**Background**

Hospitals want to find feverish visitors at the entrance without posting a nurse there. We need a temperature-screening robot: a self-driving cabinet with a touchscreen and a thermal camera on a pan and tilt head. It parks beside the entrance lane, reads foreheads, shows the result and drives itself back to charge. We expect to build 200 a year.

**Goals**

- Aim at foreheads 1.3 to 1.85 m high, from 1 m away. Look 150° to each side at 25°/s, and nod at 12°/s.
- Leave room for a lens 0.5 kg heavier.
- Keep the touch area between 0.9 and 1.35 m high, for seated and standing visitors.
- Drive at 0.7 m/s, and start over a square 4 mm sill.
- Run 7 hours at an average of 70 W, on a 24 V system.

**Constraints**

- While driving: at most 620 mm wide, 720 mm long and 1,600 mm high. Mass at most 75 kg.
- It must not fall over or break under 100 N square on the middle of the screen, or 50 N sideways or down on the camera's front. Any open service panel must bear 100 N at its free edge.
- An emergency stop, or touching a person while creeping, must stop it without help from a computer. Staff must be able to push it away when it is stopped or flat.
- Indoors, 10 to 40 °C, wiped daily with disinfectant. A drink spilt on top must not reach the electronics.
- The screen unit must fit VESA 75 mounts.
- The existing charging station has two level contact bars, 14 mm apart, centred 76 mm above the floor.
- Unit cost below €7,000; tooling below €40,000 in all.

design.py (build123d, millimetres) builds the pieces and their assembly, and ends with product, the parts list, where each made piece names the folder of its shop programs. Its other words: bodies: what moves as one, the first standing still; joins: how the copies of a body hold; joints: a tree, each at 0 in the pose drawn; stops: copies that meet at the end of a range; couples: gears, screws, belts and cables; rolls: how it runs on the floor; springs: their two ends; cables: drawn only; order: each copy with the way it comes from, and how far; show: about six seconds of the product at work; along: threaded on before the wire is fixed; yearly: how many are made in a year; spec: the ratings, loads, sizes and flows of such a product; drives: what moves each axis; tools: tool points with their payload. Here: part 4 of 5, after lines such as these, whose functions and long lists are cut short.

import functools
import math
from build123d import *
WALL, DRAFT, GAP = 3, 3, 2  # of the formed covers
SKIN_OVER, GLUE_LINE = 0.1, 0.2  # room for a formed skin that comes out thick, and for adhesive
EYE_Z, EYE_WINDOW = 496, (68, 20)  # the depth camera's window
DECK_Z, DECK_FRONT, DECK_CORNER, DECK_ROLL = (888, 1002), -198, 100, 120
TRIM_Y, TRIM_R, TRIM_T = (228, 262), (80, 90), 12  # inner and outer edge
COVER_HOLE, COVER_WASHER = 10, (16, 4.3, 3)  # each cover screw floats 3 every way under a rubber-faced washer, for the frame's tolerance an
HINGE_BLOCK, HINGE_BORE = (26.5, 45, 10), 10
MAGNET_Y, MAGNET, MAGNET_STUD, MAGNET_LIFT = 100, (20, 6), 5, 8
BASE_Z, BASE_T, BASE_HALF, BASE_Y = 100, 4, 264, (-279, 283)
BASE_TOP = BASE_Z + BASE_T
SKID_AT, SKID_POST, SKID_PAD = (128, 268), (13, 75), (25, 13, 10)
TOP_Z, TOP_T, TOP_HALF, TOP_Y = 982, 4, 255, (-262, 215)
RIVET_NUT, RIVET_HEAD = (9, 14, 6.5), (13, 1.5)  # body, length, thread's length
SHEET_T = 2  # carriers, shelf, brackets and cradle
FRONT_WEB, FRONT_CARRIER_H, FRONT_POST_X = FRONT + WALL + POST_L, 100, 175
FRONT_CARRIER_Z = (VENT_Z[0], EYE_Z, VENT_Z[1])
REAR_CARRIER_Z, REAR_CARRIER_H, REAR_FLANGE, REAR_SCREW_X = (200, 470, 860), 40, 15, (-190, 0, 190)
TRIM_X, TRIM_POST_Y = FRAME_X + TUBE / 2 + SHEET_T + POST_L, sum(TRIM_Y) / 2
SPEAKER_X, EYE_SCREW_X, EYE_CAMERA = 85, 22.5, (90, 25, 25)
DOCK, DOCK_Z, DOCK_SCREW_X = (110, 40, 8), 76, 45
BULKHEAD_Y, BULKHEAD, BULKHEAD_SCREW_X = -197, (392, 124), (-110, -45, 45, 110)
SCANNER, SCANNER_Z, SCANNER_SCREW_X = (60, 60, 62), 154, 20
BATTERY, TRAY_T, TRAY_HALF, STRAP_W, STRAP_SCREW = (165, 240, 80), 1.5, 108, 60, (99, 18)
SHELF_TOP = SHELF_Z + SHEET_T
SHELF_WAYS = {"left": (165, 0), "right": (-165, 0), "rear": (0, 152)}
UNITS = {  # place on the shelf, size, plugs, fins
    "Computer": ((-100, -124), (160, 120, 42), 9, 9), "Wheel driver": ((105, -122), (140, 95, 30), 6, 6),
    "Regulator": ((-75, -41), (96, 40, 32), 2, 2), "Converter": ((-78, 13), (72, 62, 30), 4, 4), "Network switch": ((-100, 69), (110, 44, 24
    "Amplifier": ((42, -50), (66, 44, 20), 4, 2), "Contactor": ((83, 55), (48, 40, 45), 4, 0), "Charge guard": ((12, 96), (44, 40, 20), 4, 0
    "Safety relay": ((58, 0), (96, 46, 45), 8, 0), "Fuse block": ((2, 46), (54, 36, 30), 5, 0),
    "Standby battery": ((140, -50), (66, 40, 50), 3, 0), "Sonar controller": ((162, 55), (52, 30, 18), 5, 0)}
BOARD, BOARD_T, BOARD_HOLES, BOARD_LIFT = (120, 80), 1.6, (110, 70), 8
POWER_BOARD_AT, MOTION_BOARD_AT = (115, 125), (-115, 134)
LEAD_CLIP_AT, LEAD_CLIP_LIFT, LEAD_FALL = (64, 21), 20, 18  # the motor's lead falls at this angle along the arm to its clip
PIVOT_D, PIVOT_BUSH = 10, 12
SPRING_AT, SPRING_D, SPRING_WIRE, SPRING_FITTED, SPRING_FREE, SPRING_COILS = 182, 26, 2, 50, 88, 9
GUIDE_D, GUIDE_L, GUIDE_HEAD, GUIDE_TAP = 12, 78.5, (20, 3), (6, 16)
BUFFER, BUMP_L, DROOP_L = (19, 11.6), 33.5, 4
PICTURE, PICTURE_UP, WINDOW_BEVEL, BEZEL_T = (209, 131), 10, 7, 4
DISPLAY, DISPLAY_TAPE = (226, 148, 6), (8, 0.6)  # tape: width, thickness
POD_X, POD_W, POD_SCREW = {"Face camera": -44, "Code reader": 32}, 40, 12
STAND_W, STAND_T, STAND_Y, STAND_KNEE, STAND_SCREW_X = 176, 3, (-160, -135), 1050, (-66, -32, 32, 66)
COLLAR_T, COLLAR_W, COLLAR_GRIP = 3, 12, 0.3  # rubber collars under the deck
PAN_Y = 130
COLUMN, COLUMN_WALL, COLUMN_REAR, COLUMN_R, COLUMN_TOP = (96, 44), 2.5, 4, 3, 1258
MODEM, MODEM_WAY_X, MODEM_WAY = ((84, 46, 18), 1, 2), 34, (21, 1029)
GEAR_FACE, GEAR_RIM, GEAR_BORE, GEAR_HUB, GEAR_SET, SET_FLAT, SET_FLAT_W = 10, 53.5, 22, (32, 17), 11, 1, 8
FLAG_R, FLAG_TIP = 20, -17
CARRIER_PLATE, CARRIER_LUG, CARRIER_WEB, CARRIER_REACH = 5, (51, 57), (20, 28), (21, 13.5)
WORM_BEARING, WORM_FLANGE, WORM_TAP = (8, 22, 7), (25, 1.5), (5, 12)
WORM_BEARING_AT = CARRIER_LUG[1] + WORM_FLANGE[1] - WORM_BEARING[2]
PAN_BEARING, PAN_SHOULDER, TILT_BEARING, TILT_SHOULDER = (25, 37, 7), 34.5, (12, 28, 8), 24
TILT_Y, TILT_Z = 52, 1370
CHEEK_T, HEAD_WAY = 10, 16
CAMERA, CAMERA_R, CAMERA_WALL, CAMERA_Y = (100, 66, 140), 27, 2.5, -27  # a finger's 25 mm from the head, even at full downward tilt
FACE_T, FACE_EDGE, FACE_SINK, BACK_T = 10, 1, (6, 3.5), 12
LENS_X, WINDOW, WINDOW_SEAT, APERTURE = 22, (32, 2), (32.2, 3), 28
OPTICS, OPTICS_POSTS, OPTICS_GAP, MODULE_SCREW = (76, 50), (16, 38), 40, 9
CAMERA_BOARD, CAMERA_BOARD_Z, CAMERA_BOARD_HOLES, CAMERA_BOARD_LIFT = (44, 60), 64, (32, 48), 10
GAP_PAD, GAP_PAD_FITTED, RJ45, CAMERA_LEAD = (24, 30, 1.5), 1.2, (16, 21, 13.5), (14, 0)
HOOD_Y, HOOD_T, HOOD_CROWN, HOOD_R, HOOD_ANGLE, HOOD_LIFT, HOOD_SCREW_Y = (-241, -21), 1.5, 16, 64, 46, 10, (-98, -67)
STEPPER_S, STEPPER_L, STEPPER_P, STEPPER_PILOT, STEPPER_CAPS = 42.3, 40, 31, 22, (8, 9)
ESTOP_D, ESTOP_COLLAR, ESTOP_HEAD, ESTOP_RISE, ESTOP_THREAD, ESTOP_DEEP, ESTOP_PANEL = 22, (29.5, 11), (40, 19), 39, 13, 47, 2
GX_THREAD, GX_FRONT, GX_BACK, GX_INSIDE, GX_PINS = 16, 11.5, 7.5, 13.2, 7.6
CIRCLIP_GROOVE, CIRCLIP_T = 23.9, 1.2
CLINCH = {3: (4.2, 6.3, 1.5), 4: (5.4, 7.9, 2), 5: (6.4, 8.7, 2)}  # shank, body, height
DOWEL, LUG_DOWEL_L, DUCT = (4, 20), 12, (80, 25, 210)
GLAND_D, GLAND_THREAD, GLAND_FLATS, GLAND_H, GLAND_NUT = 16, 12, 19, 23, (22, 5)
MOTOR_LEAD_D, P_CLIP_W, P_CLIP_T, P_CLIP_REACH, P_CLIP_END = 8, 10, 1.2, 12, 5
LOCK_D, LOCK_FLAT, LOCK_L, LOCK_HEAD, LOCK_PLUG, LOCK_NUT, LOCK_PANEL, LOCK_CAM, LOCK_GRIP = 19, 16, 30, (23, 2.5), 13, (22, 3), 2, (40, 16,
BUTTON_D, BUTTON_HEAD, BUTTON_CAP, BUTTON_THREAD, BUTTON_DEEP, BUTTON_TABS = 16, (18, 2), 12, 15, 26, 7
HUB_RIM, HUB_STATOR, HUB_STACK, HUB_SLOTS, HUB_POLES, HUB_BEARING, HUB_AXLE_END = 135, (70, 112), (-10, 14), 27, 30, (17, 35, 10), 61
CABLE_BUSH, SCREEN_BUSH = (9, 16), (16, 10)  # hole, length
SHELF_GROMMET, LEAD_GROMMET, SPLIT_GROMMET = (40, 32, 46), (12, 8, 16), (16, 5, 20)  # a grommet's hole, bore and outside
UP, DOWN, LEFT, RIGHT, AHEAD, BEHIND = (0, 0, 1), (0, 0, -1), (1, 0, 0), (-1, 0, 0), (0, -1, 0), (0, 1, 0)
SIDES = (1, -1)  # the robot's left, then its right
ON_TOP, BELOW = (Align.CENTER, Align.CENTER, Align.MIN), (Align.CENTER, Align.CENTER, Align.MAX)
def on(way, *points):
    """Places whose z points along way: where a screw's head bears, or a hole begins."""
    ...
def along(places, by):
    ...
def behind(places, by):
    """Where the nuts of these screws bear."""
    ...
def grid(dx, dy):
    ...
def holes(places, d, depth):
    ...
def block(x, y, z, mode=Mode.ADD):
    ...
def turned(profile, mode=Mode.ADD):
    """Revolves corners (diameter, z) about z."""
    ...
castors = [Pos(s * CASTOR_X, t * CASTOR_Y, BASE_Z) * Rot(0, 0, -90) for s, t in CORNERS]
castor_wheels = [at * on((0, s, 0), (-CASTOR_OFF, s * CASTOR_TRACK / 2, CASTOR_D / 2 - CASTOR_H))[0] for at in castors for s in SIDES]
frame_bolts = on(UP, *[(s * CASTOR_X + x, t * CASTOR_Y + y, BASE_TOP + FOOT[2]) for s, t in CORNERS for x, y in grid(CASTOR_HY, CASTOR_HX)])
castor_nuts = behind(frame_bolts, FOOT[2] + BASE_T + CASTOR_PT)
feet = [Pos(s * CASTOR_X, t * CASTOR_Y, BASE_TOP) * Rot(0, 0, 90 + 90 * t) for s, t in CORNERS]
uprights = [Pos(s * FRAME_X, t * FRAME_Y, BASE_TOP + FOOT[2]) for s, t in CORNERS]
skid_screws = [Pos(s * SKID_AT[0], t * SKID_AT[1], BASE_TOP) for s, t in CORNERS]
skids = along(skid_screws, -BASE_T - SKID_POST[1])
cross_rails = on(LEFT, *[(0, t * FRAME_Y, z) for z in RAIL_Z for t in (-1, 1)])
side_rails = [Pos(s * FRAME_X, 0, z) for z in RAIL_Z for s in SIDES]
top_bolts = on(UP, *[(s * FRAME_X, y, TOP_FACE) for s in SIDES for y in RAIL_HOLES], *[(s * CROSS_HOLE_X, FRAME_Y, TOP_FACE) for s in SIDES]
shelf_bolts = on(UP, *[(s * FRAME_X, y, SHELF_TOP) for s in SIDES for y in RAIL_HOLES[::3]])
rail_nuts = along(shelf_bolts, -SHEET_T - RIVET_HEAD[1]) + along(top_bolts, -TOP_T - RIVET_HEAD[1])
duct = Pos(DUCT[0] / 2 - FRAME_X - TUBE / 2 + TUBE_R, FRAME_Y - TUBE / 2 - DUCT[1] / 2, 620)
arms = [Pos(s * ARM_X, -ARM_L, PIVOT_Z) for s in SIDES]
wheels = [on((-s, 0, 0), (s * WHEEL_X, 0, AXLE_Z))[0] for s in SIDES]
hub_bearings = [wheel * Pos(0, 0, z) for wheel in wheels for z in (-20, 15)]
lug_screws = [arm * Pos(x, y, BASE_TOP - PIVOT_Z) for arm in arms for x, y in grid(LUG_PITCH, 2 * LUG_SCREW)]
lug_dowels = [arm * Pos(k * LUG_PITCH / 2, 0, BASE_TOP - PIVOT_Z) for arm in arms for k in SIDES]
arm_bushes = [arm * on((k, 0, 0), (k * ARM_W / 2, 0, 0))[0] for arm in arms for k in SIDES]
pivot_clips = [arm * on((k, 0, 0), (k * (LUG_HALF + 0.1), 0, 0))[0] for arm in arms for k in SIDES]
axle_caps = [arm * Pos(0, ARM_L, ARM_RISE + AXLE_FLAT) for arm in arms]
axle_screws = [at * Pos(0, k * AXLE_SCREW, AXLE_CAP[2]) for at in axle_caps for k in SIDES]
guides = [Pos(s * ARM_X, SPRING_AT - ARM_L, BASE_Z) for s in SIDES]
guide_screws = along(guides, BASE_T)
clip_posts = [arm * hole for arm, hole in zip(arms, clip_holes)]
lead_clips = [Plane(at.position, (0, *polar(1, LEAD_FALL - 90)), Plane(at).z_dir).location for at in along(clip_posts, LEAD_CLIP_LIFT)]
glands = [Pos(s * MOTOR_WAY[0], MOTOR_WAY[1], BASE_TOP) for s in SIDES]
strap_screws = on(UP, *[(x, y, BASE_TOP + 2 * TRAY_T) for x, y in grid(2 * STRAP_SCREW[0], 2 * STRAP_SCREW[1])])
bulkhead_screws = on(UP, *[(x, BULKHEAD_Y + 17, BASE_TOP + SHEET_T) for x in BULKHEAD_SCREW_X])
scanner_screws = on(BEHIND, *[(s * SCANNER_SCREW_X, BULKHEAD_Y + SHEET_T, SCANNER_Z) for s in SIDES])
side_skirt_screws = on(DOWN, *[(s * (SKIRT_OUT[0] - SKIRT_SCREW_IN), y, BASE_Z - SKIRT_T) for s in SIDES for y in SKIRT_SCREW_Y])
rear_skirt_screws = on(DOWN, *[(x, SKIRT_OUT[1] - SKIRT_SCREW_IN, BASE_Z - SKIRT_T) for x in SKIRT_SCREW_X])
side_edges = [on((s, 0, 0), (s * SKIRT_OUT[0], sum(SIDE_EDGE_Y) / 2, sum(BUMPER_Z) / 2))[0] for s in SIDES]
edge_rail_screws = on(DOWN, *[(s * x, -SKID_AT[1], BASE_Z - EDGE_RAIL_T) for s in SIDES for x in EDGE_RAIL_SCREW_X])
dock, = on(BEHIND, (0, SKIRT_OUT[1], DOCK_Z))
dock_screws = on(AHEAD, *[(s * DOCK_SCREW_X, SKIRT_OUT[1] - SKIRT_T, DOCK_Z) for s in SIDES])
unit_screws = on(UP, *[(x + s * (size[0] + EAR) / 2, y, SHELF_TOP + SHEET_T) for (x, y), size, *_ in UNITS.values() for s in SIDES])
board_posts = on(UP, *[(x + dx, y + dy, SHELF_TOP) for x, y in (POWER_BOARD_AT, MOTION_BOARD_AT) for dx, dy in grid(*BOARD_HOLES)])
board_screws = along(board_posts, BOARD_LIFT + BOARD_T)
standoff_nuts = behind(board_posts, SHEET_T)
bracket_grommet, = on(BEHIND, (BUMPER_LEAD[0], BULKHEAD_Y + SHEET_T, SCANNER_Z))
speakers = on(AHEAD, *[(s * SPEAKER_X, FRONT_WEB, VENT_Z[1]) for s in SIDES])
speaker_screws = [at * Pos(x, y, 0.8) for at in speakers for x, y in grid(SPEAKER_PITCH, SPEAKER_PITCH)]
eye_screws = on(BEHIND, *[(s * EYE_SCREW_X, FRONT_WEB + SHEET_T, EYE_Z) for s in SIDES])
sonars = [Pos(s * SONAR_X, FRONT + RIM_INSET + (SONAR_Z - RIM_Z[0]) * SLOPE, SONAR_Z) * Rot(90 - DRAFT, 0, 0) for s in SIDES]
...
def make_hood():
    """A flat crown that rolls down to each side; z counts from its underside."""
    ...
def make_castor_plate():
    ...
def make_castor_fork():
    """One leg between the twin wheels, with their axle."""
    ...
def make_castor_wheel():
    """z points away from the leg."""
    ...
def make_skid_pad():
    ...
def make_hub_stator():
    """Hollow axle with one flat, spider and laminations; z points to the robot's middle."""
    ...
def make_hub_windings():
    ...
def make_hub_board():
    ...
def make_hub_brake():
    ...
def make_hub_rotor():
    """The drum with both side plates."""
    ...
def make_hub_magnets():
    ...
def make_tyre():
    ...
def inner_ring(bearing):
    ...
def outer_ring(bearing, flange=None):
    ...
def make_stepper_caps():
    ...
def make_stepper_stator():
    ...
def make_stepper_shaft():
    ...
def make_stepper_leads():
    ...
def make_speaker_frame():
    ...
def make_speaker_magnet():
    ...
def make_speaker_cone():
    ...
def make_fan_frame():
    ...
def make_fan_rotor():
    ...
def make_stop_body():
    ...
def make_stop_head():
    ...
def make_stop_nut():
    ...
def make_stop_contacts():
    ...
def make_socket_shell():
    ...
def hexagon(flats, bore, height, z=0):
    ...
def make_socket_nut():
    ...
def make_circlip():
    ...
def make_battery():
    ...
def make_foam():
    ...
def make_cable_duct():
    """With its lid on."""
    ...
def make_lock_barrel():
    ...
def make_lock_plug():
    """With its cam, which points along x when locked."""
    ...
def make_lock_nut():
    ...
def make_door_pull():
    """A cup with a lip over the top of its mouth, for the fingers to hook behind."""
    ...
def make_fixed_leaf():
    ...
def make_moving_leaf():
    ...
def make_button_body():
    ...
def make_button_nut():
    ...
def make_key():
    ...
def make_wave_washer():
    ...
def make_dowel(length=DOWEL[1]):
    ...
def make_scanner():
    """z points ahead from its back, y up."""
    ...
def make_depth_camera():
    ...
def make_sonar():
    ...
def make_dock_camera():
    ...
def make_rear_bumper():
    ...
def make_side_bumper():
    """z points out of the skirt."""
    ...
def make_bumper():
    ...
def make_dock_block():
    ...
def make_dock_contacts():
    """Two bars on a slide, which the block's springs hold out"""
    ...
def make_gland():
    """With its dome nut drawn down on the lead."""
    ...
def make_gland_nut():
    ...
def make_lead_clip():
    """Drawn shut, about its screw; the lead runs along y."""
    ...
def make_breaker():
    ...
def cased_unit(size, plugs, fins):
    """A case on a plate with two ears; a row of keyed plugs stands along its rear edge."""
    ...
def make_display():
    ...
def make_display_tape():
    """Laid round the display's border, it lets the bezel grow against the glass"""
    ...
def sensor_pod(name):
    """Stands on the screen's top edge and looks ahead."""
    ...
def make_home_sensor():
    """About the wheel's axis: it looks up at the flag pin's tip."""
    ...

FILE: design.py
def camera_module(side, deep, lens):
    with BuildPart() as module:
        with BuildSketch():
            RectangleRounded(side, side, 2)
        extrude(amount=deep)
        turned([(0, deep), (lens - 6, deep), (lens - 6, deep + 5), (lens, deep + 7), (lens, OPTICS_GAP + 3), (lens - 3, OPTICS_GAP + 3), (0, OPTICS_GAP + 1)])
        holes(on(DOWN, *[(0, k * MODULE_SCREW, 0) for k in SIDES]), 2, 4)
    return module.part


def make_camera_board():
    """y points to the camera's back."""
    with BuildPart() as board:
        with BuildSketch():
            RectangleRounded(*CAMERA_BOARD, 3)
            with Locations(grid(*CAMERA_BOARD_HOLES)):
                Circle(3.2 / 2, mode=Mode.SUBTRACT)
        extrude(amount=BOARD_T)
        Box(*GAP_PAD[:2], CAMERA_BOARD_LIFT - GAP_PAD_FITTED, align=BELOW)  # the processor's heat spreader
        with Locations((0, (CAMERA_BOARD[1] - RJ45[1]) / 2, BOARD_T)):
            Box(*RJ45, align=ON_TOP)
    return board.part


def make_gap_pad():
    with BuildPart() as pad:
        Box(*GAP_PAD, align=BELOW)
    return pad.part


def make_window():
    with BuildPart() as window:
        Cylinder(WINDOW[0] / 2, WINDOW[1], align=ON_TOP)
    return window.part


def make_door_magnet():
    with BuildPart() as pot:
        turned([(0, -MAGNET_STUD), (4, -MAGNET_STUD), (4, 0), (MAGNET[0], 0), (MAGNET[0], MAGNET[1]), (0, MAGNET[1])])
    return pot.part


def make_rivet_nut():
    """As sold; once set, it has a bulge under the tube's wall"""
    (body, length, threaded), (head, high) = RIVET_NUT, RIVET_HEAD
    with BuildPart() as nut:
        turned([(7.2, high), (head, high), (head, 0), (body, 0), (body, 0.4 - length), (body - 0.8, -length), (6, -length), (6, threaded - length), (7.2, threaded - length)])
    return nut.part


def snap_bush(hole, length, panel=TOP_T):
    with BuildPart() as bush:
        turned([(hole - 2, 1), (hole + 1.5, 1), (hole + 1.5, 0), (hole - 0.1, 0), (hole - 0.1, -panel - 0.1), (hole + 0.7, -panel - 0.1), (hole - 0.4, -panel - 2.6),
                (hole - 0.4, -length), (hole - 2, -length)])
        with Locations((0, 0, -0.5)):
            for angle in (0, 90):  # four fingers
                Box(2 * hole, 1.2, length, rotation=(0, 0, angle), align=BELOW, mode=Mode.SUBTRACT)
    return bush.part


def flanged_bush(bore, flange):
    with BuildPart() as bush:
        turned([(bore, -9), (bore + 1.4, -9), (bore + 2, -8.5), (bore + 2, 0), (flange, 0), (flange, 1), (bore, 1)])
    return bush.part


def grommet(hole, bore, outside, panel=SHEET_T, lip=2.2):
    with BuildPart() as ring:
        with Locations((0, 0, lip / 2), (0, 0, -panel - lip / 2)):
            Cylinder(outside / 2, lip)
        fillet(ring.edges().filter_by(GeomType.CIRCLE), 0.4 * lip)
        Cylinder(hole / 2, panel, align=BELOW)
        holes([Pos(0, 0, lip)], bore, panel + 2 * lip)
    return ring.part


STANDOFFS, STUD, LONG_STUD = {3: (5.5, 0.5), 4: (7, 0.7)}, 6, 8  # across flats, pitch


@functools.cache
def standoff(d, length, stud=STUD):
    flats, pitch = STANDOFFS[d]
    with BuildPart() as post:
        with BuildSketch():
            RegularPolygon(flats / 2, 6, major_radius=False, rotation=30)
        extrude(amount=length)
        turned([(0, 0), (d - 1.3 * pitch, 0), (d - 1.3 * pitch, -1.5 * pitch), (d, -1.5 * pitch), (d, 0.6 * pitch - stud), (d - 1.2 * pitch, -stud), (0, -stud)])
        holes([Pos(0, 0, length)], d, stud)
    return post.part


def tapped_standoff(flats, d, length):
    with BuildPart() as post:
        Cylinder(0.59 * flats, length, align=ON_TOP)
        chamfer(post.edges().filter_by(GeomType.CIRCLE), 0.08 * flats)
        with BuildSketch():
            RegularPolygon(flats / 2, 6, major_radius=False, rotation=30)
        extrude(amount=length, mode=Mode.INTERSECT)
        holes([Pos(0, 0, length)], d, length)
    return post.part


# ================================================================ standard parts

HEADS = {"ISO4762": {3: (5.5, 3, 2.5), 4: (7, 4, 3), 5: (8.5, 5, 4), 6: (10, 6, 5), 8: (13, 8, 6)},  # diameter, height, key
         "ISO7380": {3: (5.7, 1.65, 2), 4: (7.6, 2.2, 2.5), 5: (9.5, 2.75, 3), 6: (10.5, 3.3, 4)},
         "ISO7045": {2: (4, 1.6, 1.3), 3: (5.6, 2.4, 2)}, "TAPPING": {2.9: (5.5, 2.4, 2), 4.8: (9.1, 4, 3)},
         "ISO10642": {4: (9, 0, 2.5)}, "ISO4026": {3: (3, 0, 1.5), 5: (5, 0, 2.5)}}
NUTS, THIN_NUTS, CLIPS = {3: (5.5, 2.4), 8: (13, 6.8)}, {4: (7, 2)}, {8: (16, 1)}


@functools.cache
def standard(designation):
    kind, size = designation.split()
    d, length = (*map(float, size.lstrip("M").split("x")), 0)[:2]
    with BuildPart() as piece:
        if kind in HEADS:
            across, high, key = HEADS[kind][d]
            head = {"ISO4762": [(d, 0), (across, 0), (across, 0.9 * high), (0.9 * across, high)], "ISO10642": [(d, (d - across) / 2), (across, 0)], "ISO4026": [(d, 0)]}
            dome = [(d, 0), (across, 0), (across, (0.15 if kind == "ISO7380" else 0.45) * high), (0.8 * across, 0.7 * high), (0.5 * across, high)]
            turned([(0, -length), (0.77 * d, -length), (d, 0.12 * d - length), *head.get(kind, dome), (0, high)])
            with BuildSketch(Plane.XY.offset(high)):
                RegularPolygon(key / 2, 6, major_radius=False)
            extrude(amount=-0.6 * key, mode=Mode.SUBTRACT)
        elif kind in ("ISO4032", "ISO4035", "ISO7040"):
            flats, high = (THIN_NUTS if kind == "ISO4035" else NUTS)[d]
            hexagon(flats, d, high)
            if kind == "ISO7040":
                turned([(d, high), (0.94 * flats, high), (0.8 * flats, high + 0.3 * d), (d, high + 0.3 * d)])
        elif kind == "DIN6799":
            add(sleeve(CLIPS[d][0], d, CLIPS[d][1]))
            block((0, 2 * d), (-0.41 * d, 0.41 * d), (0, 2), Mode.SUBTRACT)
        elif kind == "ISO7089":
            add(sleeve(2 * d, d + 0.3, 1))
        elif kind == "INSERT":
            turned([(d, 0), (d + 1, 0), (d + 1, -length), (d, -length)])
        elif kind == "CLINCH":
            shank, body, high = CLINCH[d]
            turned([(d, high), (body, high), (body, 0), (shank, 0), (shank, -0.9), (d, -0.9)])
    return piece.part


def within(frame, places):
    return [frame * at for at in places]


STANDARD = {  # name: designation, places
    "Frame bolt": ("ISO4762 M8x25", frame_bolts), "Castor nut": ("ISO7040 M8", castor_nuts), "Skid screw": ("ISO4762 M8x16", skid_screws),
    "Lug screw": ("ISO4762 M5x12", lug_screws), "Axle screw": ("ISO4762 M6x20", axle_screws), "Guide screw": ("ISO4762 M6x16", guide_screws),
    "Pivot clip": ("DIN6799 8", pivot_clips), "Strap screw": ("ISO4762 M4x8", strap_screws), "Bracket screw": ("ISO4762 M4x6", bulkhead_screws),

    "Scanner screw": ("ISO4762 M4x8", scanner_screws), "Skirt screw": ("ISO7380 M4x6", side_skirt_screws + rear_skirt_screws),
    "Dock screw": ("ISO7380 M4x6", dock_screws), "Rail bolt": ("ISO7380 M6x20", top_bolts + shelf_bolts), "Standoff nut": ("ISO4032 M3", standoff_nuts),
    "Unit nut": ("CLINCH M4", behind(unit_screws, 2 * SHEET_T)), "Speaker nut": ("CLINCH M3", behind(speaker_screws, 0.8 + SHEET_T)),
    "Rear nut": ("CLINCH M4", behind(rear_screws, WALL + SHEET_T)), "Keeper screw": ("ISO7380 M3x10", [at * hole for at in motors for hole in keeper_holes]),
    "Flange screw": ("ISO7380 M4x6", flange_screws), "Plate bolt": ("ISO7380 M6x12", plate_bolts),
    "Hatch screw": ("ISO7380 M3x8", hatch_screws), "Hatch nut": ("ISO4032 M3", hatch_nuts), "Magnet nut": ("ISO4035 M4", behind([hatch_post], WALL)),
    "Unit screw": ("ISO7380 M4x8", unit_screws), "Board screw": ("ISO7045 M3x6", board_screws), "Speaker screw": ("ISO7045 M3x6", speaker_screws),
    "Depth camera screw": ("ISO7045 M3x6", eye_screws), "Post insert": ("INSERT M4x8", post_inserts), "Post screw": ("ISO4762 M4x12", along(post_screws, COVER_WASHER[2])),
    "Deck screw": ("ISO4762 M4x16", along(deck_screws, COVER_WASHER[2])), "Nose screw": ("ISO4762 M4x16", along(nose_screws, COVER_WASHER[2])),
    "Edge rail screw": ("ISO7380 M4x6", edge_rail_screws), "Clip screw": ("ISO7380 M4x8", along(lead_clips, 2 * P_CLIP_T)),
    "Rim screw": ("ISO10642 M4x8", rim_screws), "Rear screw": ("ISO7380 M4x12", along(rear_screws, COVER_WASHER[2])), "Fan screw": ("TAPPING 4.8x9.5", fan_screws),
    "Door pin screw": ("ISO10642 M4x12", door_pin_screws), "Door post screw": ("ISO7380 M5x12", door_post_screws),
    "Screen screw": ("TAPPING 2.9x9.5", within(screen, screen_screws)), "Screen insert": ("INSERT M4x8", within(screen, vesa)),
    "VESA screw": ("ISO7380 M4x10", within(screen, along(vesa, STAND_T))), "Pod screw": ("ISO7045 M3x8", within(screen, pod_screws)),
    "Stand nut": ("CLINCH M5", stand_nuts), "Stand screw": ("ISO4762 M5x10", stand_screws),
    "Column bolt": ("ISO4762 M6x20", column_bolts), "Cap screw": ("ISO4762 M6x20", cap_screws),
    "Box screw": ("ISO4762 M3x8", within(modem_box, box_screws)), "Modem screw": ("ISO7045 M3x6", within(modem_box, modem_screws)),
    "Motor screw": ("ISO4762 M3x8", motor_screws), "Worm set screw": ("ISO4026 M3x4", worm_sets), "Wheel set screw": ("ISO4026 M5x6", gear_sets),
    "Worm washer": ("ISO7089 M5", worm_washers), "Worm screw": ("ISO7380 M5x10", along(worm_washers, 1)),
    "Sensor screw": ("ISO7045 M3x10", [at * sensor_screw for at in gears]), "Pan drive bolt": ("ISO4762 M4x50", within(pan_drive, carrier_bolts)),
    "Tilt drive bolt": ("ISO4762 M4x60", within(tilt_drive, along(carrier_bolts, CHEEK_T))), "Head set screw": ("ISO4026 M5x6", [head_set]),
    "Cheek screw": ("ISO4762 M4x16", cheek_screws), "Head screw": ("ISO7380 M3x8", head_screws),
    "Cradle washer": ("ISO7089 M5", cradle_washers), "Cradle screw": ("ISO7380 M5x10", along(cradle_washers, 1)),
    "Camera screw": ("ISO7380 M4x30", camera_screws), "Hood screw": ("ISO4762 M4x20", along(hood_spacers, HOOD_LIFT + HOOD_T)),
    "Face screw": ("ISO4762 M3x12", within(camera, face_screws)), "Back screw": ("ISO4762 M3x10", within(camera, back_screws)),
    "Module screw": ("ISO7045 M2x5", within(camera, module_screws)), "Optics screw": ("ISO7045 M3x6", within(camera, optics_screws)),
    "Floor screw": ("ISO7380 M3x12", within(camera, floor_screws)),
    "Camera board screw": ("ISO7045 M3x6", within(camera, along(camera_posts, CAMERA_BOARD_LIFT + BOARD_T)))}


def many(shape, places):
    return [at * shape for at in places]


def fitted(name):
    designation, places = STANDARD[name]
    return many(standard(designation), places)


steppers = [at * Rot(0, 0, 90) for at in motors]  # their leads leave along the wheel's axis
shelf_grommets = on(UP, *[(x, y, SHELF_TOP) for x, y in SHELF_WAYS.values()])
camera_grommet = camera * on(DOWN, (*CAMERA_LEAD, WALL - SHEET_T - BACK_T))[0]
camera_board = camera * camera_floor * Pos(0, 0, CAMERA_BOARD_LIFT)
scanner, depth_camera = on(AHEAD, (0, BULKHEAD_Y, SCANNER_Z), (0, FRONT_WEB, EYE_Z))
display = screen * Pos(0, PICTURE_UP, -BEZEL_T - DISPLAY_TAPE[1])
units = {name: Pos(*at, SHELF_TOP) for name, (at, *_) in UNITS.items()}
modem = modem_box * Rot(0, 0, -90)
COLLAR_Z = DECK_Z[1] - WALL - COLLAR_T
battery = Pos(0, 0, BASE_TOP + TRAY_T)
power_board, motion_board = (Pos(*at, SHELF_TOP + BOARD_LIFT) for at in (POWER_BOARD_AT, MOTION_BOARD_AT))

if __name__ == "__main__":
    assembly = Compound(children=[
        Pos() * make_base_plate(),  # Base plate-1
        *many(make_foot(), feet),  # Foot
        *many(make_upright(), uprights),  # Upright
        *many(make_cross_rail(), cross_rails),  # Cross rail
        *many(make_side_rail(), side_rails),  # Side rail
        *many(make_rivet_nut(), rail_nuts),  # Rail nut
        *many(snap_bush(*CABLE_BUSH), cable_bushes),  # Cable bush
        modem_bush * snap_bush(*SCREEN_BUSH),  # Modem bush-1
        screen_bush * snap_bush(*SCREEN_BUSH),  # Screen bush-1
        duct * make_cable_duct(),  # Cable duct-1
        *many(make_front_carrier(), [Pos(0, 0, z) for z in FRONT_CARRIER_Z]),  # Front carrier
        *many(make_rear_carrier(), [Pos(0, 0, z) for z in REAR_CARRIER_Z]),  # Rear carrier
        Pos() * make_top_plate(),  # Top plate-1
        *many(make_castor_plate(), castors),  # Castor plate
        *many(make_castor_fork(), castors),  # Castor fork
        *many(make_castor_wheel(), castor_wheels),  # Castor wheel
        *many(tapped_standoff(SKID_POST[0], 8, SKID_POST[1]), skids),  # Skid post
        *many(make_skid_pad(), skids),  # Skid pad
        *many(make_pivot_lug(), arms),  # Pivot lug
        *many(make_dowel(LUG_DOWEL_L), along(lug_dowels, -LUG_DOWEL_L)),  # Lug dowel
        *many(make_pivot_pin(), [at * Rot(0, 90, 0) for at in arms]),  # Pivot pin
        *many(make_swing_arm(), arms),  # Swing arm
        *many(flanged_bush(PIVOT_D, 18), arm_bushes),  # Arm bush
        *many(make_axle_cap(), axle_caps),  # Axle cap
        *many(make_spring(), along(guides, -SPRING_FITTED)),  # Spring
        *many(make_spring_guide(), guides),  # Spring guide
        *many(make_bump_stop(), along(guides, -BUMP_L)),  # Bump stop
        *many(make_droop_stop(), along(guides, -GUIDE_L)),  # Droop stop
        *many(standoff(4, LEAD_CLIP_LIFT, LONG_STUD), clip_posts),  # Clip standoff
        *many(make_lead_clip(), lead_clips),  # Lead clip
        *many(make_gland(), glands),  # Cable gland
        *many(make_gland_nut(), behind(glands, BASE_T)),  # Gland nut
        *many(make_hub_stator(), wheels),  # Hub stator
        *many(make_hub_windings(), wheels),  # Hub windings
        *many(make_hub_board(), along(wheels, -3.6)),  # Hub encoder board
        *many(make_hub_brake(), along(wheels, 2)),  # Hub brake
        *many(make_hub_rotor(), wheels),  # Hub rotor
        *many(make_hub_magnets(), wheels),  # Hub magnets
        *many(inner_ring(HUB_BEARING), hub_bearings),  # Hub bearing inner
        *many(outer_ring(HUB_BEARING), hub_bearings),  # Hub bearing outer
        *many(make_tyre(), wheels),  # Tyre
        Pos(0, 0, BASE_TOP) * make_battery_tray(),  # Battery tray-1
        battery * make_battery(),  # Battery-1
        battery * Pos(0, 0, BATTERY[2]) * make_foam(),  # Battery pad-1
        battery * make_battery_strap(),  # Battery strap-1
        Pos() * make_scanner_bracket(),  # Scanner bracket-1
        bracket_grommet * grommet(*LEAD_GROMMET),  # Bracket grommet-1
        scanner * make_scanner(),  # Laser scanner-1
        depth_camera * make_depth_camera(),  # Depth camera-1
        *many(make_speaker_frame(), speakers),  # Speaker frame
        *many(make_speaker_magnet(), speakers),  # Speaker magnet
        *many(make_speaker_cone(), speakers),  # Speaker cone
        Pos() * make_shelf(),  # Shelf-1
        *many(grommet(*SHELF_GROMMET), shelf_grommets),  # Shelf grommet
        units["Computer"] * cased_unit(*UNITS["Computer"][1:]),  # Computer-1
        units["Wheel driver"] * cased_unit(*UNITS["Wheel driver"][1:]),  # Wheel driver-1
        units["Regulator"] * cased_unit(*UNITS["Regulator"][1:]),  # Regulator-1
        units["Converter"] * cased_unit(*UNITS["Converter"][1:]),  # Converter-1
        units["Network switch"] * cased_unit(*UNITS["Network switch"][1:]),  # Network switch-1
        units["Amplifier"] * cased_unit(*UNITS["Amplifier"][1:]),  # Amplifier-1
        units["Contactor"] * cased_unit(*UNITS["Contactor"][1:]),  # Contactor-1
        units["Charge guard"] * cased_unit(*UNITS["Charge guard"][1:]),  # Charge guard-1
        units["Safety relay"] * cased_unit(*UNITS["Safety relay"][1:]),  # Safety relay-1
        units["Fuse block"] * cased_unit(*UNITS["Fuse block"][1:]),  # Fuse block-1
        units["Standby battery"] * cased_unit(*UNITS["Standby battery"][1:]),  # Standby battery-1
        units["Sonar controller"] * cased_unit(*UNITS["Sonar controller"][1:]),  # Sonar controller-1
        *many(standoff(3, BOARD_LIFT), board_posts),  # Board standoff
        power_board * make_power_board(),  # Power board-1
        motion_board * make_motion_board(),  # Motion board-1
        Pos() * make_front_shell(),  # Front shell-1
        Pos() * make_rim(),  # Rim-1
        *many(make_sonar(), sonars + rear_sonars),  # Ultrasonic sensor
        Pos() * make_deck(),  # Deck-1
        Pos(0, PAN_Y, COLLAR_Z) * make_column_collar(),  # Column collar-1
        Pos(0, sum(STAND_Y) / 2, COLLAR_Z) * make_stand_collar(),  # Stand collar-1
        *many(make_trim(), [Pos(s * (TRIM_X + TRIM_T / 2), 0, 0) for s in SIDES]),  # Trim
        Pos() * make_nose(),  # Nose-1
        Pos(0, 0, GLUE_LINE) * make_slot_liner(),  # Slot liner-1
        Pos() * make_edge_rail(),  # Edge rail-1
        Pos() * make_bumper(),  # Safety edge-1
        Pos() * make_left_skirt(),  # Left skirt-1
        Pos() * make_right_skirt(),  # Right skirt-1
        Pos() * make_rear_skirt(),  # Rear skirt-1
        Pos() * make_rear_bumper(),  # Rear safety edge-1
        *many(make_side_bumper(), side_edges),  # Side safety edge
        dock * make_dock_block(),  # Dock block-1
        dock * make_dock_contacts(),  # Dock contacts-1
        *many(sleeve(*COVER_WASHER), cover_washers),  # Cover washer
        *many(make_cover_post(), cover_posts),  # Cover post
        *many(make_cover_pad(), deck_pads),  # Cover pad
        *many(make_nose_post(), nose_posts),  # Nose post
        Pos() * make_left_door(),  # Left door-1
        Pos() * make_right_door(),  # Right door-1
        *many(make_door_liner(), liners),  # Door liner
        *many(make_door_pull(), pulls),  # Door pull
        *many(make_lock_barrel(), locks),  # Lock barrel
        *many(make_lock_plug(), locks),  # Lock plug
        *many(make_lock_nut(), along(locks, LOCK_PANEL - WALL - SKIN_OVER)),  # Lock nut
        *many(make_hinge_block(), hinge_blocks),  # Hinge block
        *many(make_door_quadrant(), quadrants),  # Door quadrant
        *many(flanged_bush(HINGE_BORE - 2, 15), upper_bushes + lower_bushes),  # Door bush
        *many(make_door_pin(), door_pins),  # Door pin
        *many(make_door_post(), door_posts),  # Door post
        *many(standoff(4, MAGNET_LIFT), magnet_standoffs),  # Magnet standoff
        *many(make_door_magnet(), along(magnet_standoffs, MAGNET_LIFT)),  # Door magnet
        Pos() * make_rear_cover(),  # Rear cover-1
        hatch * make_hatch(),  # Hatch-1
        hatch_hinge * make_fixed_leaf(),  # Hinge fixed leaf-1
        hatch_hinge * make_moving_leaf(),  # Hinge moving leaf-1
        dock_camera * make_dock_camera(),  # Dock camera-1
        *many(make_button_body(), buttons),  # Button body
        *many(make_button_nut(), button_nuts),  # Button nut
        rear_fan * make_fan_frame(),  # Fan frame-1
        rear_fan * make_fan_rotor(),  # Fan rotor-1
        stop_button * make_stop_body(),  # Stop button body-1
        stop_button * make_stop_head(),  # Stop button head-1
        stop_button * Pos(0, 0, ESTOP_PANEL - WALL) * make_stop_nut(),  # Stop button nut-1
        stop_button * make_stop_contacts(),  # Stop button contacts-1
        breaker * make_breaker(),  # Breaker-1
        charge_socket * make_socket_shell(),  # Charge socket-1
        charge_socket * Pos(0, 0, WALL) * make_socket_nut(),  # Charge socket nut-1
        Pos() * make_screen_stand(),  # Screen stand-1
        Pos() * make_stand_cover(),  # Stand cover-1
        stand_grommet * grommet(*SPLIT_GROMMET),  # Stand grommet-1
        screen * make_screen_bezel(),  # Screen bezel-1
        screen * make_screen_back(),  # Screen back-1
        display * make_display(),  # Display-1
        display * make_display_tape(),  # Display tape-1
        screen * pods["Face camera"] * sensor_pod("Face camera"),  # Face camera-1
        screen * pods["Code reader"] * sensor_pod("Code reader"),  # Code reader-1
        Pos() * make_column(),  # Column-1
        Pos(0, PAN_Y, COLUMN_TOP) * make_column_cap(),  # Column cap-1
        modem * cased_unit(*MODEM),  # Modem-1
        modem_box * make_modem_box(),  # Modem box-1
        pan_drive * make_bearing_plate(),  # Bearing plate-1
        Pos(0, PAN_Y, 0) * make_spindle(),  # Spindle-1
        *many(inner_ring(PAN_BEARING), pan_bearings),  # Pan bearing inner
        *many(outer_ring(PAN_BEARING), pan_bearings),  # Pan bearing outer
        Pos(0, PAN_Y, CLIP_Z - CIRCLIP_T) * make_circlip(),  # Circlip-1
        pan_bearings[1] * Pos(0, 0, PAN_BEARING[2]) * make_wave_washer(),  # Wave washer-1
        *many(make_key(), keys),  # Key
        *many(make_worm_carrier(), motors),  # Worm carrier
        *many(make_stepper_caps(), steppers),  # Stepper caps
        *many(make_stepper_stator(), steppers),  # Stepper stator
        *many(make_stepper_leads(), steppers),  # Stepper leads
        *many(make_stepper_shaft(), worms),  # Stepper shaft
        *many(make_worm(), worms),  # Worm
        *many(inner_ring(WORM_BEARING), along(worms, WORM_BEARING_AT)),  # Worm bearing inner
        *many(outer_ring(WORM_BEARING, WORM_FLANGE), along(motors, WORM_BEARING_AT)),  # Worm bearing outer
        *many(make_worm_wheel(), gears),  # Worm wheel
        *many(make_home_sensor(), gears),  # Home sensor
        *many(make_bearing_keeper(), along(motors, CARRIER_LUG[1])),  # Bearing keeper
        *many(make_dowel(), along(stop_pins, -DOWEL[1] / 2)),  # Stop pin
        *many(make_dowel(), along(carrier_dowels, -DOWEL[1] / 2)),  # Carrier dowel
        *many(make_dowel(), along(column_dowels, -DOWEL[1] / 2)),  # Column dowel
        *many(make_dowel(), [at * Pos(FLAG_R, 0, FLAG_TIP) for at in gears]),  # Flag pin
        Pos() * make_head_base(),  # Head base-1
        Pos() * make_left_cheek(),  # Left cheek-1
        Pos() * make_right_cheek(),  # Right cheek-1
        *many(inner_ring(TILT_BEARING), tilt_bearings),  # Tilt bearing inner
        *many(outer_ring(TILT_BEARING), tilt_bearings),  # Tilt bearing outer
        gears[1] * make_tilt_shaft(),  # Tilt shaft-1
        Pos() * make_head_cover(),  # Head cover-1
        Pos() * make_head_cap(),  # Head cap-1
        *many(make_cradle_flange(), flanges),  # Cradle flange
        Pos() * make_cradle(),  # Cradle-1
        *many(sleeve(8, 4.3, CAMERA_LIFT), camera_feet),  # Camera spacer
        camera * make_camera_housing(),  # Camera housing-1
        camera * make_faceplate(),  # Faceplate-1
        camera * make_camera_back(),  # Camera back-1
        camera_grommet * grommet(*SPLIT_GROMMET),  # Camera grommet-1
        camera * lenses[0] * Pos(0, 0, WINDOW_Z) * make_window(),  # Germanium window-1
        camera * lenses[1] * Pos(0, 0, WINDOW_Z) * make_window(),  # Glass window-1

        *many(standoff(3, OPTICS_GAP), within(camera, optics_posts)),  # Optics standoff
        camera * make_optics_plate(),  # Optics plate-1
        camera * lenses[0] * Pos(0, 0, OPTICS_Z) * camera_module(26, 24, 26),  # Thermal core-1
        camera * lenses[1] * Pos(0, 0, OPTICS_Z) * camera_module(30, 12, 20),  # Visible module-1
        *many(tapped_standoff(STANDOFFS[3][0], 3, CAMERA_BOARD_LIFT), within(camera, camera_posts)),  # Camera standoff
        camera_board * make_camera_board(),  # Camera board-1
        camera * camera_floor * Pos(0, 0, GAP_PAD_FITTED) * make_gap_pad(),  # Gap pad-1
        *many(sleeve(8, 4.3, HOOD_LIFT), hood_spacers),  # Hood spacer
        Pos(0, 0, TILT_Z + CAMERA[1] / 2 + HOOD_LIFT) * make_hood(),  # Hood-1
        *fitted("Frame bolt"),  # Frame bolt
        *fitted("Skid screw"),  # Skid screw
        *fitted("Castor nut"),  # Castor nut
        *fitted("Lug screw"),  # Lug screw
        *fitted("Axle screw"),  # Axle screw
        *fitted("Guide screw"),  # Guide screw
        *fitted("Pivot clip"),  # Pivot clip
        *fitted("Strap screw"),  # Strap screw
        *fitted("Bracket screw"),  # Bracket screw
        *fitted("Scanner screw"),  # Scanner screw
        *fitted("Skirt screw"),  # Skirt screw
        *fitted("Edge rail screw"),  # Edge rail screw
        *fitted("Clip screw"),  # Clip screw
        *fitted("Dock screw"),  # Dock screw
        *fitted("Rail bolt"),  # Rail bolt
        *fitted("Standoff nut"),  # Standoff nut
        *fitted("Unit nut"),  # Unit nut
        *fitted("Unit screw"),  # Unit screw
        *fitted("Speaker nut"),  # Speaker nut
        *fitted("Rear nut"),  # Rear nut
        *fitted("Keeper screw"),  # Keeper screw
        *fitted("Flange screw"),  # Flange screw
        *fitted("Board screw"),  # Board screw
        *fitted("Speaker screw"),  # Speaker screw
        *fitted("Depth camera screw"),  # Depth camera screw
        *fitted("Post insert"),  # Post insert
        *fitted("Post screw"),  # Post screw
        *fitted("Deck screw"),  # Deck screw
        *fitted("Nose screw"),  # Nose screw
        *fitted("Hatch screw"),  # Hatch screw
        *fitted("Hatch nut"),  # Hatch nut
        *fitted("Magnet nut"),  # Magnet nut
        *fitted("Rim screw"),  # Rim screw
        *fitted("Rear screw"),  # Rear screw
        *fitted("Fan screw"),  # Fan screw
        *fitted("Door pin screw"),  # Door pin screw
        *fitted("Door post screw"),  # Door post screw
        *fitted("Screen screw"),  # Screen screw
        *fitted("Screen insert"),  # Screen insert
        *fitted("VESA screw"),  # VESA screw
        *fitted("Pod screw"),  # Pod screw
        *fitted("Stand nut"),  # Stand nut
        *fitted("Stand screw"),  # Stand screw
        *fitted("Column bolt"),  # Column bolt
        *fitted("Plate bolt"),  # Plate bolt
        *fitted("Cap screw"),  # Cap screw
        *fitted("Box screw"),  # Box screw
        *fitted("Modem screw"),  # Modem screw
        *fitted("Motor screw"),  # Motor screw
        *fitted("Worm set screw"),  # Worm set screw
        *fitted("Worm washer"),  # Worm washer
        *fitted("Worm screw"),  # Worm screw
        *fitted("Wheel set screw"),  # Wheel set screw
        *fitted("Sensor screw"),  # Sensor screw
        *fitted("Pan drive bolt"),  # Pan drive bolt
        *fitted("Tilt drive bolt"),  # Tilt drive bolt
        *fitted("Head set screw"),  # Head set screw
        *fitted("Cheek screw"),  # Cheek screw
        *fitted("Head screw"),  # Head screw
        *fitted("Cradle washer"),  # Cradle washer
        *fitted("Cradle screw"),  # Cradle screw
        *fitted("Camera screw"),  # Camera screw
        *fitted("Hood screw"),  # Hood screw
        *fitted("Face screw"),  # Face screw
        *fitted("Back screw"),  # Back screw
        *fitted("Module screw"),  # Module screw
        *fitted("Optics screw"),  # Optics screw
        *fitted("Floor screw"),  # Floor screw
        *fitted("Camera board screw"),  # Camera board screw
    ])


# ================================================================ pieces

WHITE, PALE, BLACK, POWDER, ANODISED = "#ecebe4 plastic", "#d9d8d2 plastic", "#17181a plastic", "#17181a paint", "black anodised"
ALUMINIUM, SHEET_ALUMINIUM, EXTRUDED = "aluminium 6061-T6", "aluminium 5052-H32", "aluminium 6063-T6"
STEEL, SHEET_STEEL, GALVANISED, STAINLESS, RUBBER = "mild steel S235", "steel DC01", "galvanised steel DX51D", "stainless steel 303", "rubber EPDM"


def made(material, finish, *names):
    return {name: {"folder": name.lower().replace(" ", "_"), "material": material, "finish": finish} for name in names}


def bought(what, parts):
    """parts: name: (material, finish, grams, and any threads)"""
    return {name: {"bought": what, "material": material, "finish": finish, "grams": grams, **({"threads": threads} if threads else {})}
            for name, (material, finish, grams, *threads) in parts.items()}


def thread(male, d, pitch, start, end, x=0, y=0):
    return {"male": male, "d": d, "pitch": pitch, "from": [x, y, start], "to": [x, y, end]}


def bought_standoff(name, d, length, grams, metal="brass", stud=STUD):
    flats, pitch = STANDOFFS[d]
    return bought(f"male-female hexagon standoff M{d} x {length} + {stud}, {flats} across flats, {metal}",
                  {name: (metal, metal, grams, thread(True, d, pitch, -1.5 * pitch, -stud), thread(False, d, pitch, length, length - stud))})


PIECES = {
    **made("ABS", WHITE, "Front shell", "Left door", "Right door", "Rear cover", "Nose", "Door liner", "Cover post", "Cover pad", "Nose post", "Hinge block", "Door quadrant"),
    **made("ABS", PALE, "Deck"), **made("ABS", BLACK, "Rim", "Slot liner", "Trim"), **made(SHEET_STEEL, "#ecebe4 paint", "Hatch"),
    **made("PA12", BLACK, "Screen bezel", "Screen back", "Modem box", "Head cover", "Head cap", "Camera back", "Stand cover"),
    **made(STEEL, POWDER, "Base plate", "Foot", "Upright", "Cross rail", "Side rail", "Screen stand"), **made(STEEL, "zinc steel", "Axle cap", "Cradle flange"),
    **made(SHEET_STEEL, POWDER, "Front carrier", "Rear carrier", "Left skirt", "Right skirt", "Rear skirt", "Edge rail", "Scanner bracket", "Cradle"),
    **made(GALVANISED, "zinc steel", "Battery tray", "Battery strap", "Shelf"),
    **made(SHEET_ALUMINIUM, "aluminium", "Top plate", "Optics plate"), **made(SHEET_ALUMINIUM, POWDER, "Hood"),
    **made(ALUMINIUM, "aluminium", "Swing arm", "Pivot lug", "Bearing plate", "Worm carrier", "Bearing keeper"),
    **made(ALUMINIUM, ANODISED, "Column cap", "Head base", "Left cheek", "Right cheek", "Faceplate"), **made(EXTRUDED, ANODISED, "Column", "Camera housing"),
    **made(STAINLESS, "stainless steel", "Pivot pin", "Spring guide", "Door pin", "Door post", "Tilt shaft"), **made("steel C45", "blackened steel", "Spindle"),
    **made("alloy steel 42CrMo4", "steel", "Worm"), **made(RUBBER, "black rubber", "Column collar", "Stand collar"),
    **made("spring steel", "zinc steel", "Spring"), **made("rubber NR", "black rubber", "Bump stop", "Droop stop"),
    **made("FR4", "green", "Power board", "Motion board"),
    **{name: {"bought": designation} for name, (designation, _) in STANDARD.items()},
    **{f"{name} bearing {ring}": {"bought": size} for name, size in (("Pan", "BEARING 6805"), ("Tilt", "BEARING 6001")) for ring in ("inner", "outer")},
    **bought("flanged ball bearing F608-2RS, 8 x 22 x 7", {"Worm bearing inner": ("steel", "steel", 3.8), "Worm bearing outer": ("steel", "steel", 9.5)}),
    **bought("throated worm wheel, module 1, 50 teeth, for a worm of 14, one start, right hand, bore 22 H7 with keyway, phosphor bronze",
             {"Worm wheel": ("phosphor bronze", "bronze", 185, {"male": False, "d": 5, "pitch": 0.8, "from": [0, GEAR_HUB[0] / 2, GEAR_SET], "to": [0, GEAR_BORE / 2, GEAR_SET]})}),
    **bought("parallel key DIN6885 A 4 x 4 x 14, steel C45", {"Key": ("steel C45", "steel", 1.6)}),
    **bought("wave spring washer for bearing 6805, 36.6 x 31 x 0.4, 60 N", {"Wave washer": ("spring steel", "steel", 0.9)}),
    **bought("hub servo motor 6.5 inch, 24 V 250 W, 6 N m, with 4096-line encoder, Hall sensors and spring brake", {
        "Hub stator": ("steel", "steel", 900), "Hub windings": ("copper", "copper", 330), "Hub encoder board": ("FR4", "green", 12), "Hub brake": ("steel", "blackened steel", 220),
        "Hub rotor": ("aluminium", "aluminium", 760), "Hub magnets": ("steel", "nickel", 170), "Hub bearing inner": ("steel", "steel", 12),
        "Hub bearing outer": ("steel", "steel", 27), "Tyre": ("rubber", "black rubber", 420)}),
    **bought("twin-wheel swivel castor, top plate 77 x 67, two wheels 75 x 25 polyurethane, 100 kg", {
        "Castor plate": ("zinc steel", "zinc steel", 153), "Castor fork": ("aluminium", "aluminium", 150), "Castor wheel": ("rubber", "grey", 87)}),
    **bought("hexagon standoff M8 x 75, female-female, 13 across flats, steel",
             {"Skid post": ("steel", "zinc steel", 62, thread(False, 8, 1.25, 0, 20), thread(False, 8, 1.25, SKID_POST[1], SKID_POST[1] - 20))}),
    **bought("rubber foot 25 x 13 with M8 x 10 steel stud", {"Skid pad": ("rubber", "black rubber", 14, thread(True, 8, 1.25, 0, SKID_PAD[2]))}),
    **bought("cam lock 19 x 30, cam 40, 2 keys, keyed alike", {
        "Lock barrel": ("zinc", "chrome", 28.9, thread(True, LOCK_D, 1, 0, -LOCK_L)), "Lock plug": ("zinc", "zinc steel", 34.1),
        "Lock nut": ("zinc steel", "zinc steel", 3.2, thread(False, LOCK_D, 1, -LOCK_PANEL, -LOCK_PANEL - LOCK_NUT[1]))}),
    **bought("snap-in flush pull for a 64 x 36 cut-out, 3 mm panel, ABS", {"Door pull": ("ABS", WHITE, 14)}),
    **bought("butt hinge 40 x 40 x 1.1, steel, plain holes", {"Hinge fixed leaf": ("zinc steel", "zinc steel", 9.7), "Hinge moving leaf": ("zinc steel", "zinc steel", 7.6)}),
    **bought("sealed stainless push button for a 16 mm hole, momentary, 24 V 3 A", {
        "Button body": ("stainless steel 304", "stainless steel", 16, thread(True, BUTTON_D, 1, 0, -BUTTON_THREAD)),
        "Button nut": ("brass", "nickel", 2.4, thread(False, BUTTON_D, 1, 0, 3))}),
    **bought("NEMA stepper motor 17, 42 x 40, D shaft 5, 0.42 N m", {
        "Stepper caps": ("aluminium", "aluminium", 53, *[thread(False, 3, 0.5, 0, -4.5, *at) for at in grid(STEPPER_P, STEPPER_P)]),
        "Stepper stator": ("steel", "black", 223), "Stepper shaft": ("steel", "steel", 4), "Stepper leads": ("PVC", "red", 0.3)}),
    **bought("loudspeaker 78 mm, 8 ohm, 10 W", {
        "Speaker frame": ("steel", "blackened steel", 112), "Speaker magnet": ("ferrite", "dark grey", 62), "Speaker cone": ("card", "black", 3)}),
    **bought("fan 80 x 80 x 25, 24 V 2 W, 64 m3/h", {"Fan frame": ("PBT-GF30", BLACK, 44), "Fan rotor": ("PBT-GF30", BLACK, 30)}),
    **bought("emergency stop button 22 mm, 40 mm head, twist release, 2 NC", {
        "Stop button body": ("PA6", "yellow plastic", 14, thread(True, ESTOP_D, 1.5, -ESTOP_THREAD, -0.5)), "Stop button head": ("PA6", "red plastic", 14),
        "Stop button nut": ("PA6", BLACK, 4, thread(False, ESTOP_D, 1.5, -ESTOP_PANEL, -ESTOP_PANEL - 6)), "Stop button contacts": ("PA6", BLACK, 28)}),
    **bought("panel socket GX16, 2 pins, 125 V 7 A", {
        "Charge socket": ("zinc", "nickel", 11.7, thread(True, GX_THREAD, 1, 0, GX_FRONT)),
        "Charge socket nut": ("zinc", "nickel", 1.4, thread(False, GX_THREAD, 1, 0, 2))}),
    **bought("docking contact block, 2 sprung poles, 30 stroke, 10 N each, 30 V 10 A", {
        "Dock block": ("PA6", BLACK, 65, *[thread(False, 4, 0.7, 0, 6, s * DOCK_SCREW_X) for s in SIDES]), "Dock contacts": ("PA6", "nickel", 40)}),
    **bought("LiFePO4 battery pack 25.6 V 20 Ah, 512 Wh, with protection board, fuse, thermistor and CAN gauge", {"Battery": ("ABS", "#27466e plastic", 5000)}),
    **bought("rocker switch with circuit breaker, 32 V DC 30 A", {"Breaker": ("PA6", BLACK, 28)}),
    **bought("fanless computer 12 V 25 W, with Wi-Fi, CAN and inertial sensor", {"Computer": ("aluminium", "dark grey paint", 950)}),
    **bought("dual hub servo driver 20 to 48 V, 2 x 15 A, 30 A peak, with CAN, inrush limiter, safe torque off, brake outputs and brake-release input", {"Wheel driver": ("aluminium", ANODISED, 450)}),
    **bought("buck-boost DC-DC converter, 18 to 36 V in, 24 V 5 A out, within 2%", {"Regulator": ("aluminium", "aluminium", 220)}),
    **bought("DC-DC converter, 18 to 36 V in, 12 V 10 A out", {"Converter": ("aluminium", "aluminium", 260)}),
    **bought("network switch 12 V, 5 ports, PoE", {"Network switch": ("steel", "dark grey paint", 180)}),
    **bought("audio amplifier 24 V, 2 x 10 W", {"Amplifier": ("aluminium", "aluminium", 70)}),
    **bought("DC contactor 50 A with mirror contact, coil 24 V 3 W", {"Contactor": ("PA6", BLACK, 160)}),
    **bought("dual ideal-diode module 30 V, each input with a 7.5 A fuse and a state output", {"Charge guard": ("aluminium", "aluminium", 60)}),
    **bought("safety relay 24 V 3 W, two channels, for stop button and two pairs of safety edges, with monitored reset and feedback input", {"Safety relay": ("PA6", "yellow plastic", 190)}),
    **bought("covered distribution block 32 V 50 A, two poles, two branches with 7.5 A blade fuses", {"Fuse block": ("PA6", BLACK, 70)}),
    **bought("standby battery 24 V 0.6 Ah NiMH, with step-up trickle charger and 2 A fuse", {"Standby battery": ("ABS", "dark grey plastic", 290)}),
    **bought("ultrasonic ranging controller 5 V for four probes, fired in turn, serial output", {"Sonar controller": ("ABS", BLACK, 25)}),
    **bought("flush-mount camera 18.5 mm, USB, wide angle, with infrared lamp", {"Dock camera": ("ABS", BLACK, 12)}),
    **bought("cellular modem, PoE, 3 W", {"Modem": ("ABS", "dark grey plastic", 70)}),
    **bought("laser scanner 24 V 3 W, 0.1 to 20 m", {"Laser scanner": ("PC", BLACK, 250, *[thread(False, 4, 0.7, 0, 8, s * SCANNER_SCREW_X) for s in SIDES])}),
    **bought("stereo depth camera, USB, 90 x 25 x 25", {"Depth camera": ("aluminium", BLACK, 72, *[thread(False, 3, 0.5, 0, 6, s * EYE_SCREW_X) for s in SIDES])}),
    **bought("ultrasonic probe 40 kHz in a rubber sleeve, 15 mm", {"Ultrasonic sensor": ("rubber", "#3a3c40 plastic", 6)}),
    **bought("self-adhesive rubber safety edge 24 x 30, with four-wire switch strip, 3 pre-travel and 18 overtravel", {name: ("rubber", "black rubber", grams) for name, grams in (("Safety edge", 260), ("Rear safety edge", 240), ("Side safety edge", 200))}),
    **bought("touch display 9.6 inch, 1280 x 800, 6 W, with driver board and hub, one USB-C lead", {"Display": ("glass", "#a9cbe8 paint", 330)}),
    **bought("double-sided acrylic foam tape 8 x 0.6, black", {"Display tape": ("foam", "black rubber", 2)}),
    **{name: piece for what, name, grams in (("face camera, USB, 2 megapixels", "Face camera", 30), ("QR code reader, USB", "Code reader", 45))
       for name, piece in bought(what, {name: ("ABS", BLACK, grams, *[thread(False, 3, 0.5, 0, 8, s * POD_SCREW) for s in SIDES])}).items()},
    **bought("reflective optical sensor 5 V", {"Home sensor": ("PC", BLACK, 1)}),
    **bought("radiometric thermal camera core 384 x 288 with germanium lens, shutter and window correction, 1.5 W",
             {"Thermal core": ("aluminium", ANODISED, 55, *[thread(False, 2, 0.4, 0, 4, 0, k * MODULE_SCREW) for k in SIDES])}),
    **bought("camera module 5 megapixels with lens, 1 W", {"Visible module": ("aluminium", ANODISED, 28, *[thread(False, 2, 0.4, 0, 4, 0, k * MODULE_SCREW) for k in SIDES])}),
    **bought("network camera board, PoE, 6 W, with heat spreader", {"Camera board": ("FR4", "green", 40)}),
    **bought("self-adhesive thermal gap pad 24 x 30 x 1.5, silicone, 3 W/m K", {"Gap pad": ("silicone", "grey", 2)}),
    **bought("germanium window 32 x 2, coated", {"Germanium window": ("glass", "#2a2433 paint", 8.5)}),
    **bought("smoked glass window 32 x 2, coated", {"Glass window": ("glass", "#14181d paint", 4)}),
    **bought("ferrite pot magnet 20 x 6 with M4 stud, 30 N", {"Door magnet": ("steel", "zinc steel", 11, thread(True, 4, 0.7, 0, -MAGNET_STUD))}),
    **bought("shaft circlip DIN 471 25 x 1.2, groove 23.9 x 1.3", {"Circlip": ("spring steel", "blackened steel", 1.8)}),
    **bought("flanged plain bush 10 x 12 x 10, flange 18, plastic", {"Arm bush": ("acetal (POM)", "dark grey plastic", 0.7)}),
    **bought("flanged plain bush 8 x 10 x 10, flange 15, plastic", {"Door bush": ("acetal (POM)", "dark grey plastic", 0.55)}),
    **bought("rubber grommet for a 40 mm hole, 40 x 32, 2 mm panel", {"Shelf grommet": ("rubber", "black rubber", 6)}),
    **bought("rubber grommet for a 12 mm hole, 12 x 8, 2 mm panel", {"Bracket grommet": ("rubber", "black rubber", 0.9)}),
    **bought("split rubber grommet for a 16 mm hole, 16 x 5, 2 mm panel", {name: ("rubber", "black rubber", 1.9) for name in ("Camera grommet", "Stand grommet")}),
    **bought("snap bush for a 9 mm hole, bore 7, 16 long, 4 mm panel, nylon", {"Cable bush": ("PA6", BLACK, 0.5)}),
    **bought("open snap bush for a 16 mm hole, bore 14, 10 long, 4 mm panel, nylon", {name: ("PA6", BLACK, 0.6) for name in ("Screen bush", "Modem bush")}),
    **bought("self-adhesive slotted cable duct 80 x 25 with lid, 210 long", {"Cable duct": ("PVC", "grey plastic", 85)}),
    **bought("self-adhesive EPDM foam pad 150 x 50 x 5", {"Battery pad": ("foam", "black rubber", 5)}),
    **bought("hardened dowel pin ISO 8734, 4 m6 x 20", {name: ("bearing steel 100Cr6", "steel", 2) for name in ("Flag pin", "Stop pin", "Carrier dowel", "Column dowel")}),
    **bought("hardened dowel pin ISO 8734, 4 m6 x 12", {"Lug dowel": ("bearing steel 100Cr6", "steel", 1.2)}),
    **bought("stainless washer M4, 16 x 3 with its bonded EPDM face", {"Cover washer": ("stainless steel 304", "stainless steel", 1.9)}),
    **bought("nylon P-clip 8 mm, 10 wide, M4, black", {"Lead clip": ("PA6", BLACK, 0.75)}), **bought_standoff("Clip standoff", 4, LEAD_CLIP_LIFT, 7, stud=LONG_STUD),
    **bought("cable gland M16 x 1.5 with long thread, cable 4.5 to 10 mm, nylon", {
        "Cable gland": ("PA6", BLACK, 7, thread(True, GLAND_D, 1.5, 0, -GLAND_THREAD)), "Gland nut": ("PA6", BLACK, 1.3, thread(False, GLAND_D, 1.5, 0, GLAND_NUT[1]))}),
    **bought("blind rivet nut M6, flat head, sheet 0.5-3, steel", {"Rail nut": ("zinc steel", "zinc steel", 4.3, thread(False, 6, 1, RIVET_NUT[2] - RIVET_NUT[1], -RIVET_NUT[1]))}),
    **bought("aluminium round spacer M4 x 20, plain, outside 8", {"Camera spacer": ("aluminium", ANODISED, 1.9)}),
    **bought("aluminium round spacer M4 x 10, plain, outside 8", {"Hood spacer": ("aluminium", ANODISED, 1)}),
    **bought_standoff("Board standoff", 3, BOARD_LIFT, 1.8), **bought_standoff("Optics standoff", 3, OPTICS_GAP, 2.8, "aluminium"), **bought_standoff("Magnet standoff", 4, MAGNET_LIFT, 3),
    **bought("hexagon standoff M3 x 10, female-female, 5.5 across flats, brass",
             {"Camera standoff": ("brass", "brass", 1.76, *[thread(False, 3, 0.5, end, CAMERA_BOARD_LIFT / 2) for end in (0, CAMERA_BOARD_LIFT)])})}
for springy in ("Speaker cone", "Circlip", "Pivot clip", "Wave washer", "Lead clip", "Shelf grommet", "Camera grommet", "Stand grommet", "Bracket grommet", "Cable bush", "Screen bush", "Modem bush"):
    PIECES[springy]["flexible"] = True


def copies(name, *numbers):
    """Name-1, Name-2 and so on; all of a standard part's copies if no number is given."""
    return [f"{name}-{k}" for k in numbers or range(1, len(STANDARD[name][1]) + 1)]


def same(k, *names):
    return [f"{name}-{k}" for name in names]


def join(how, name, numbers, other, others=None):
    return [[f"{name}-{k}", f"{other}-{m}", how] for k, m in zip(numbers, others or [1] * len(numbers))]


def xyz(v):
    return [round(c, 4) + 0.0 for c in v]


# ================================================================ what moves

HANDS = ("left", "right")
FOUR, EIGHT = (1, 2, 3, 4), range(1, 9)


def pair(k):
    return 2 * k - 1, 2 * k


def worm_body(k):
    return same(k, "Worm", "Stepper shaft", "Worm set screw", "Worm bearing inner", "Worm washer", "Worm screw")


def wheel_body(k):
    return same(k, "Worm wheel", "Wheel set screw", "Flag pin", "Key")


BODIES = {"frame": ["Base plate-1"]}
for k, hand in enumerate(HANDS, 1):
    BODIES[f"{hand} arm"] = [*same(k, "Swing arm", "Axle cap", "Clip standoff", "Lead clip", "Clip screw", "Hub stator", "Hub windings", "Hub encoder board", "Hub brake"),
                             *copies("Arm bush", *pair(k)), *copies("Axle screw", *pair(k)), *copies("Hub bearing inner", *pair(k))]
    BODIES[f"{hand} wheel"] = [*same(k, "Hub rotor", "Hub magnets", "Tyre"), *copies("Hub bearing outer", *pair(k))]
    BODIES[f"{hand} door"] = [f"{hand.title()} door-1", f"Door magnet-{k}", f"Cover post-{10 + k}", f"Post insert-{10 + k}",
                              *same(k, "Magnet standoff", "Hinge block", "Door quadrant", "Door liner", "Door pull", "Lock barrel", "Lock nut"), *copies("Door bush", k, k + 2)]
    BODIES[f"{hand} lock"] = [f"Lock plug-{k}"]
BODIES["dock contacts"] = ["Dock contacts-1"]
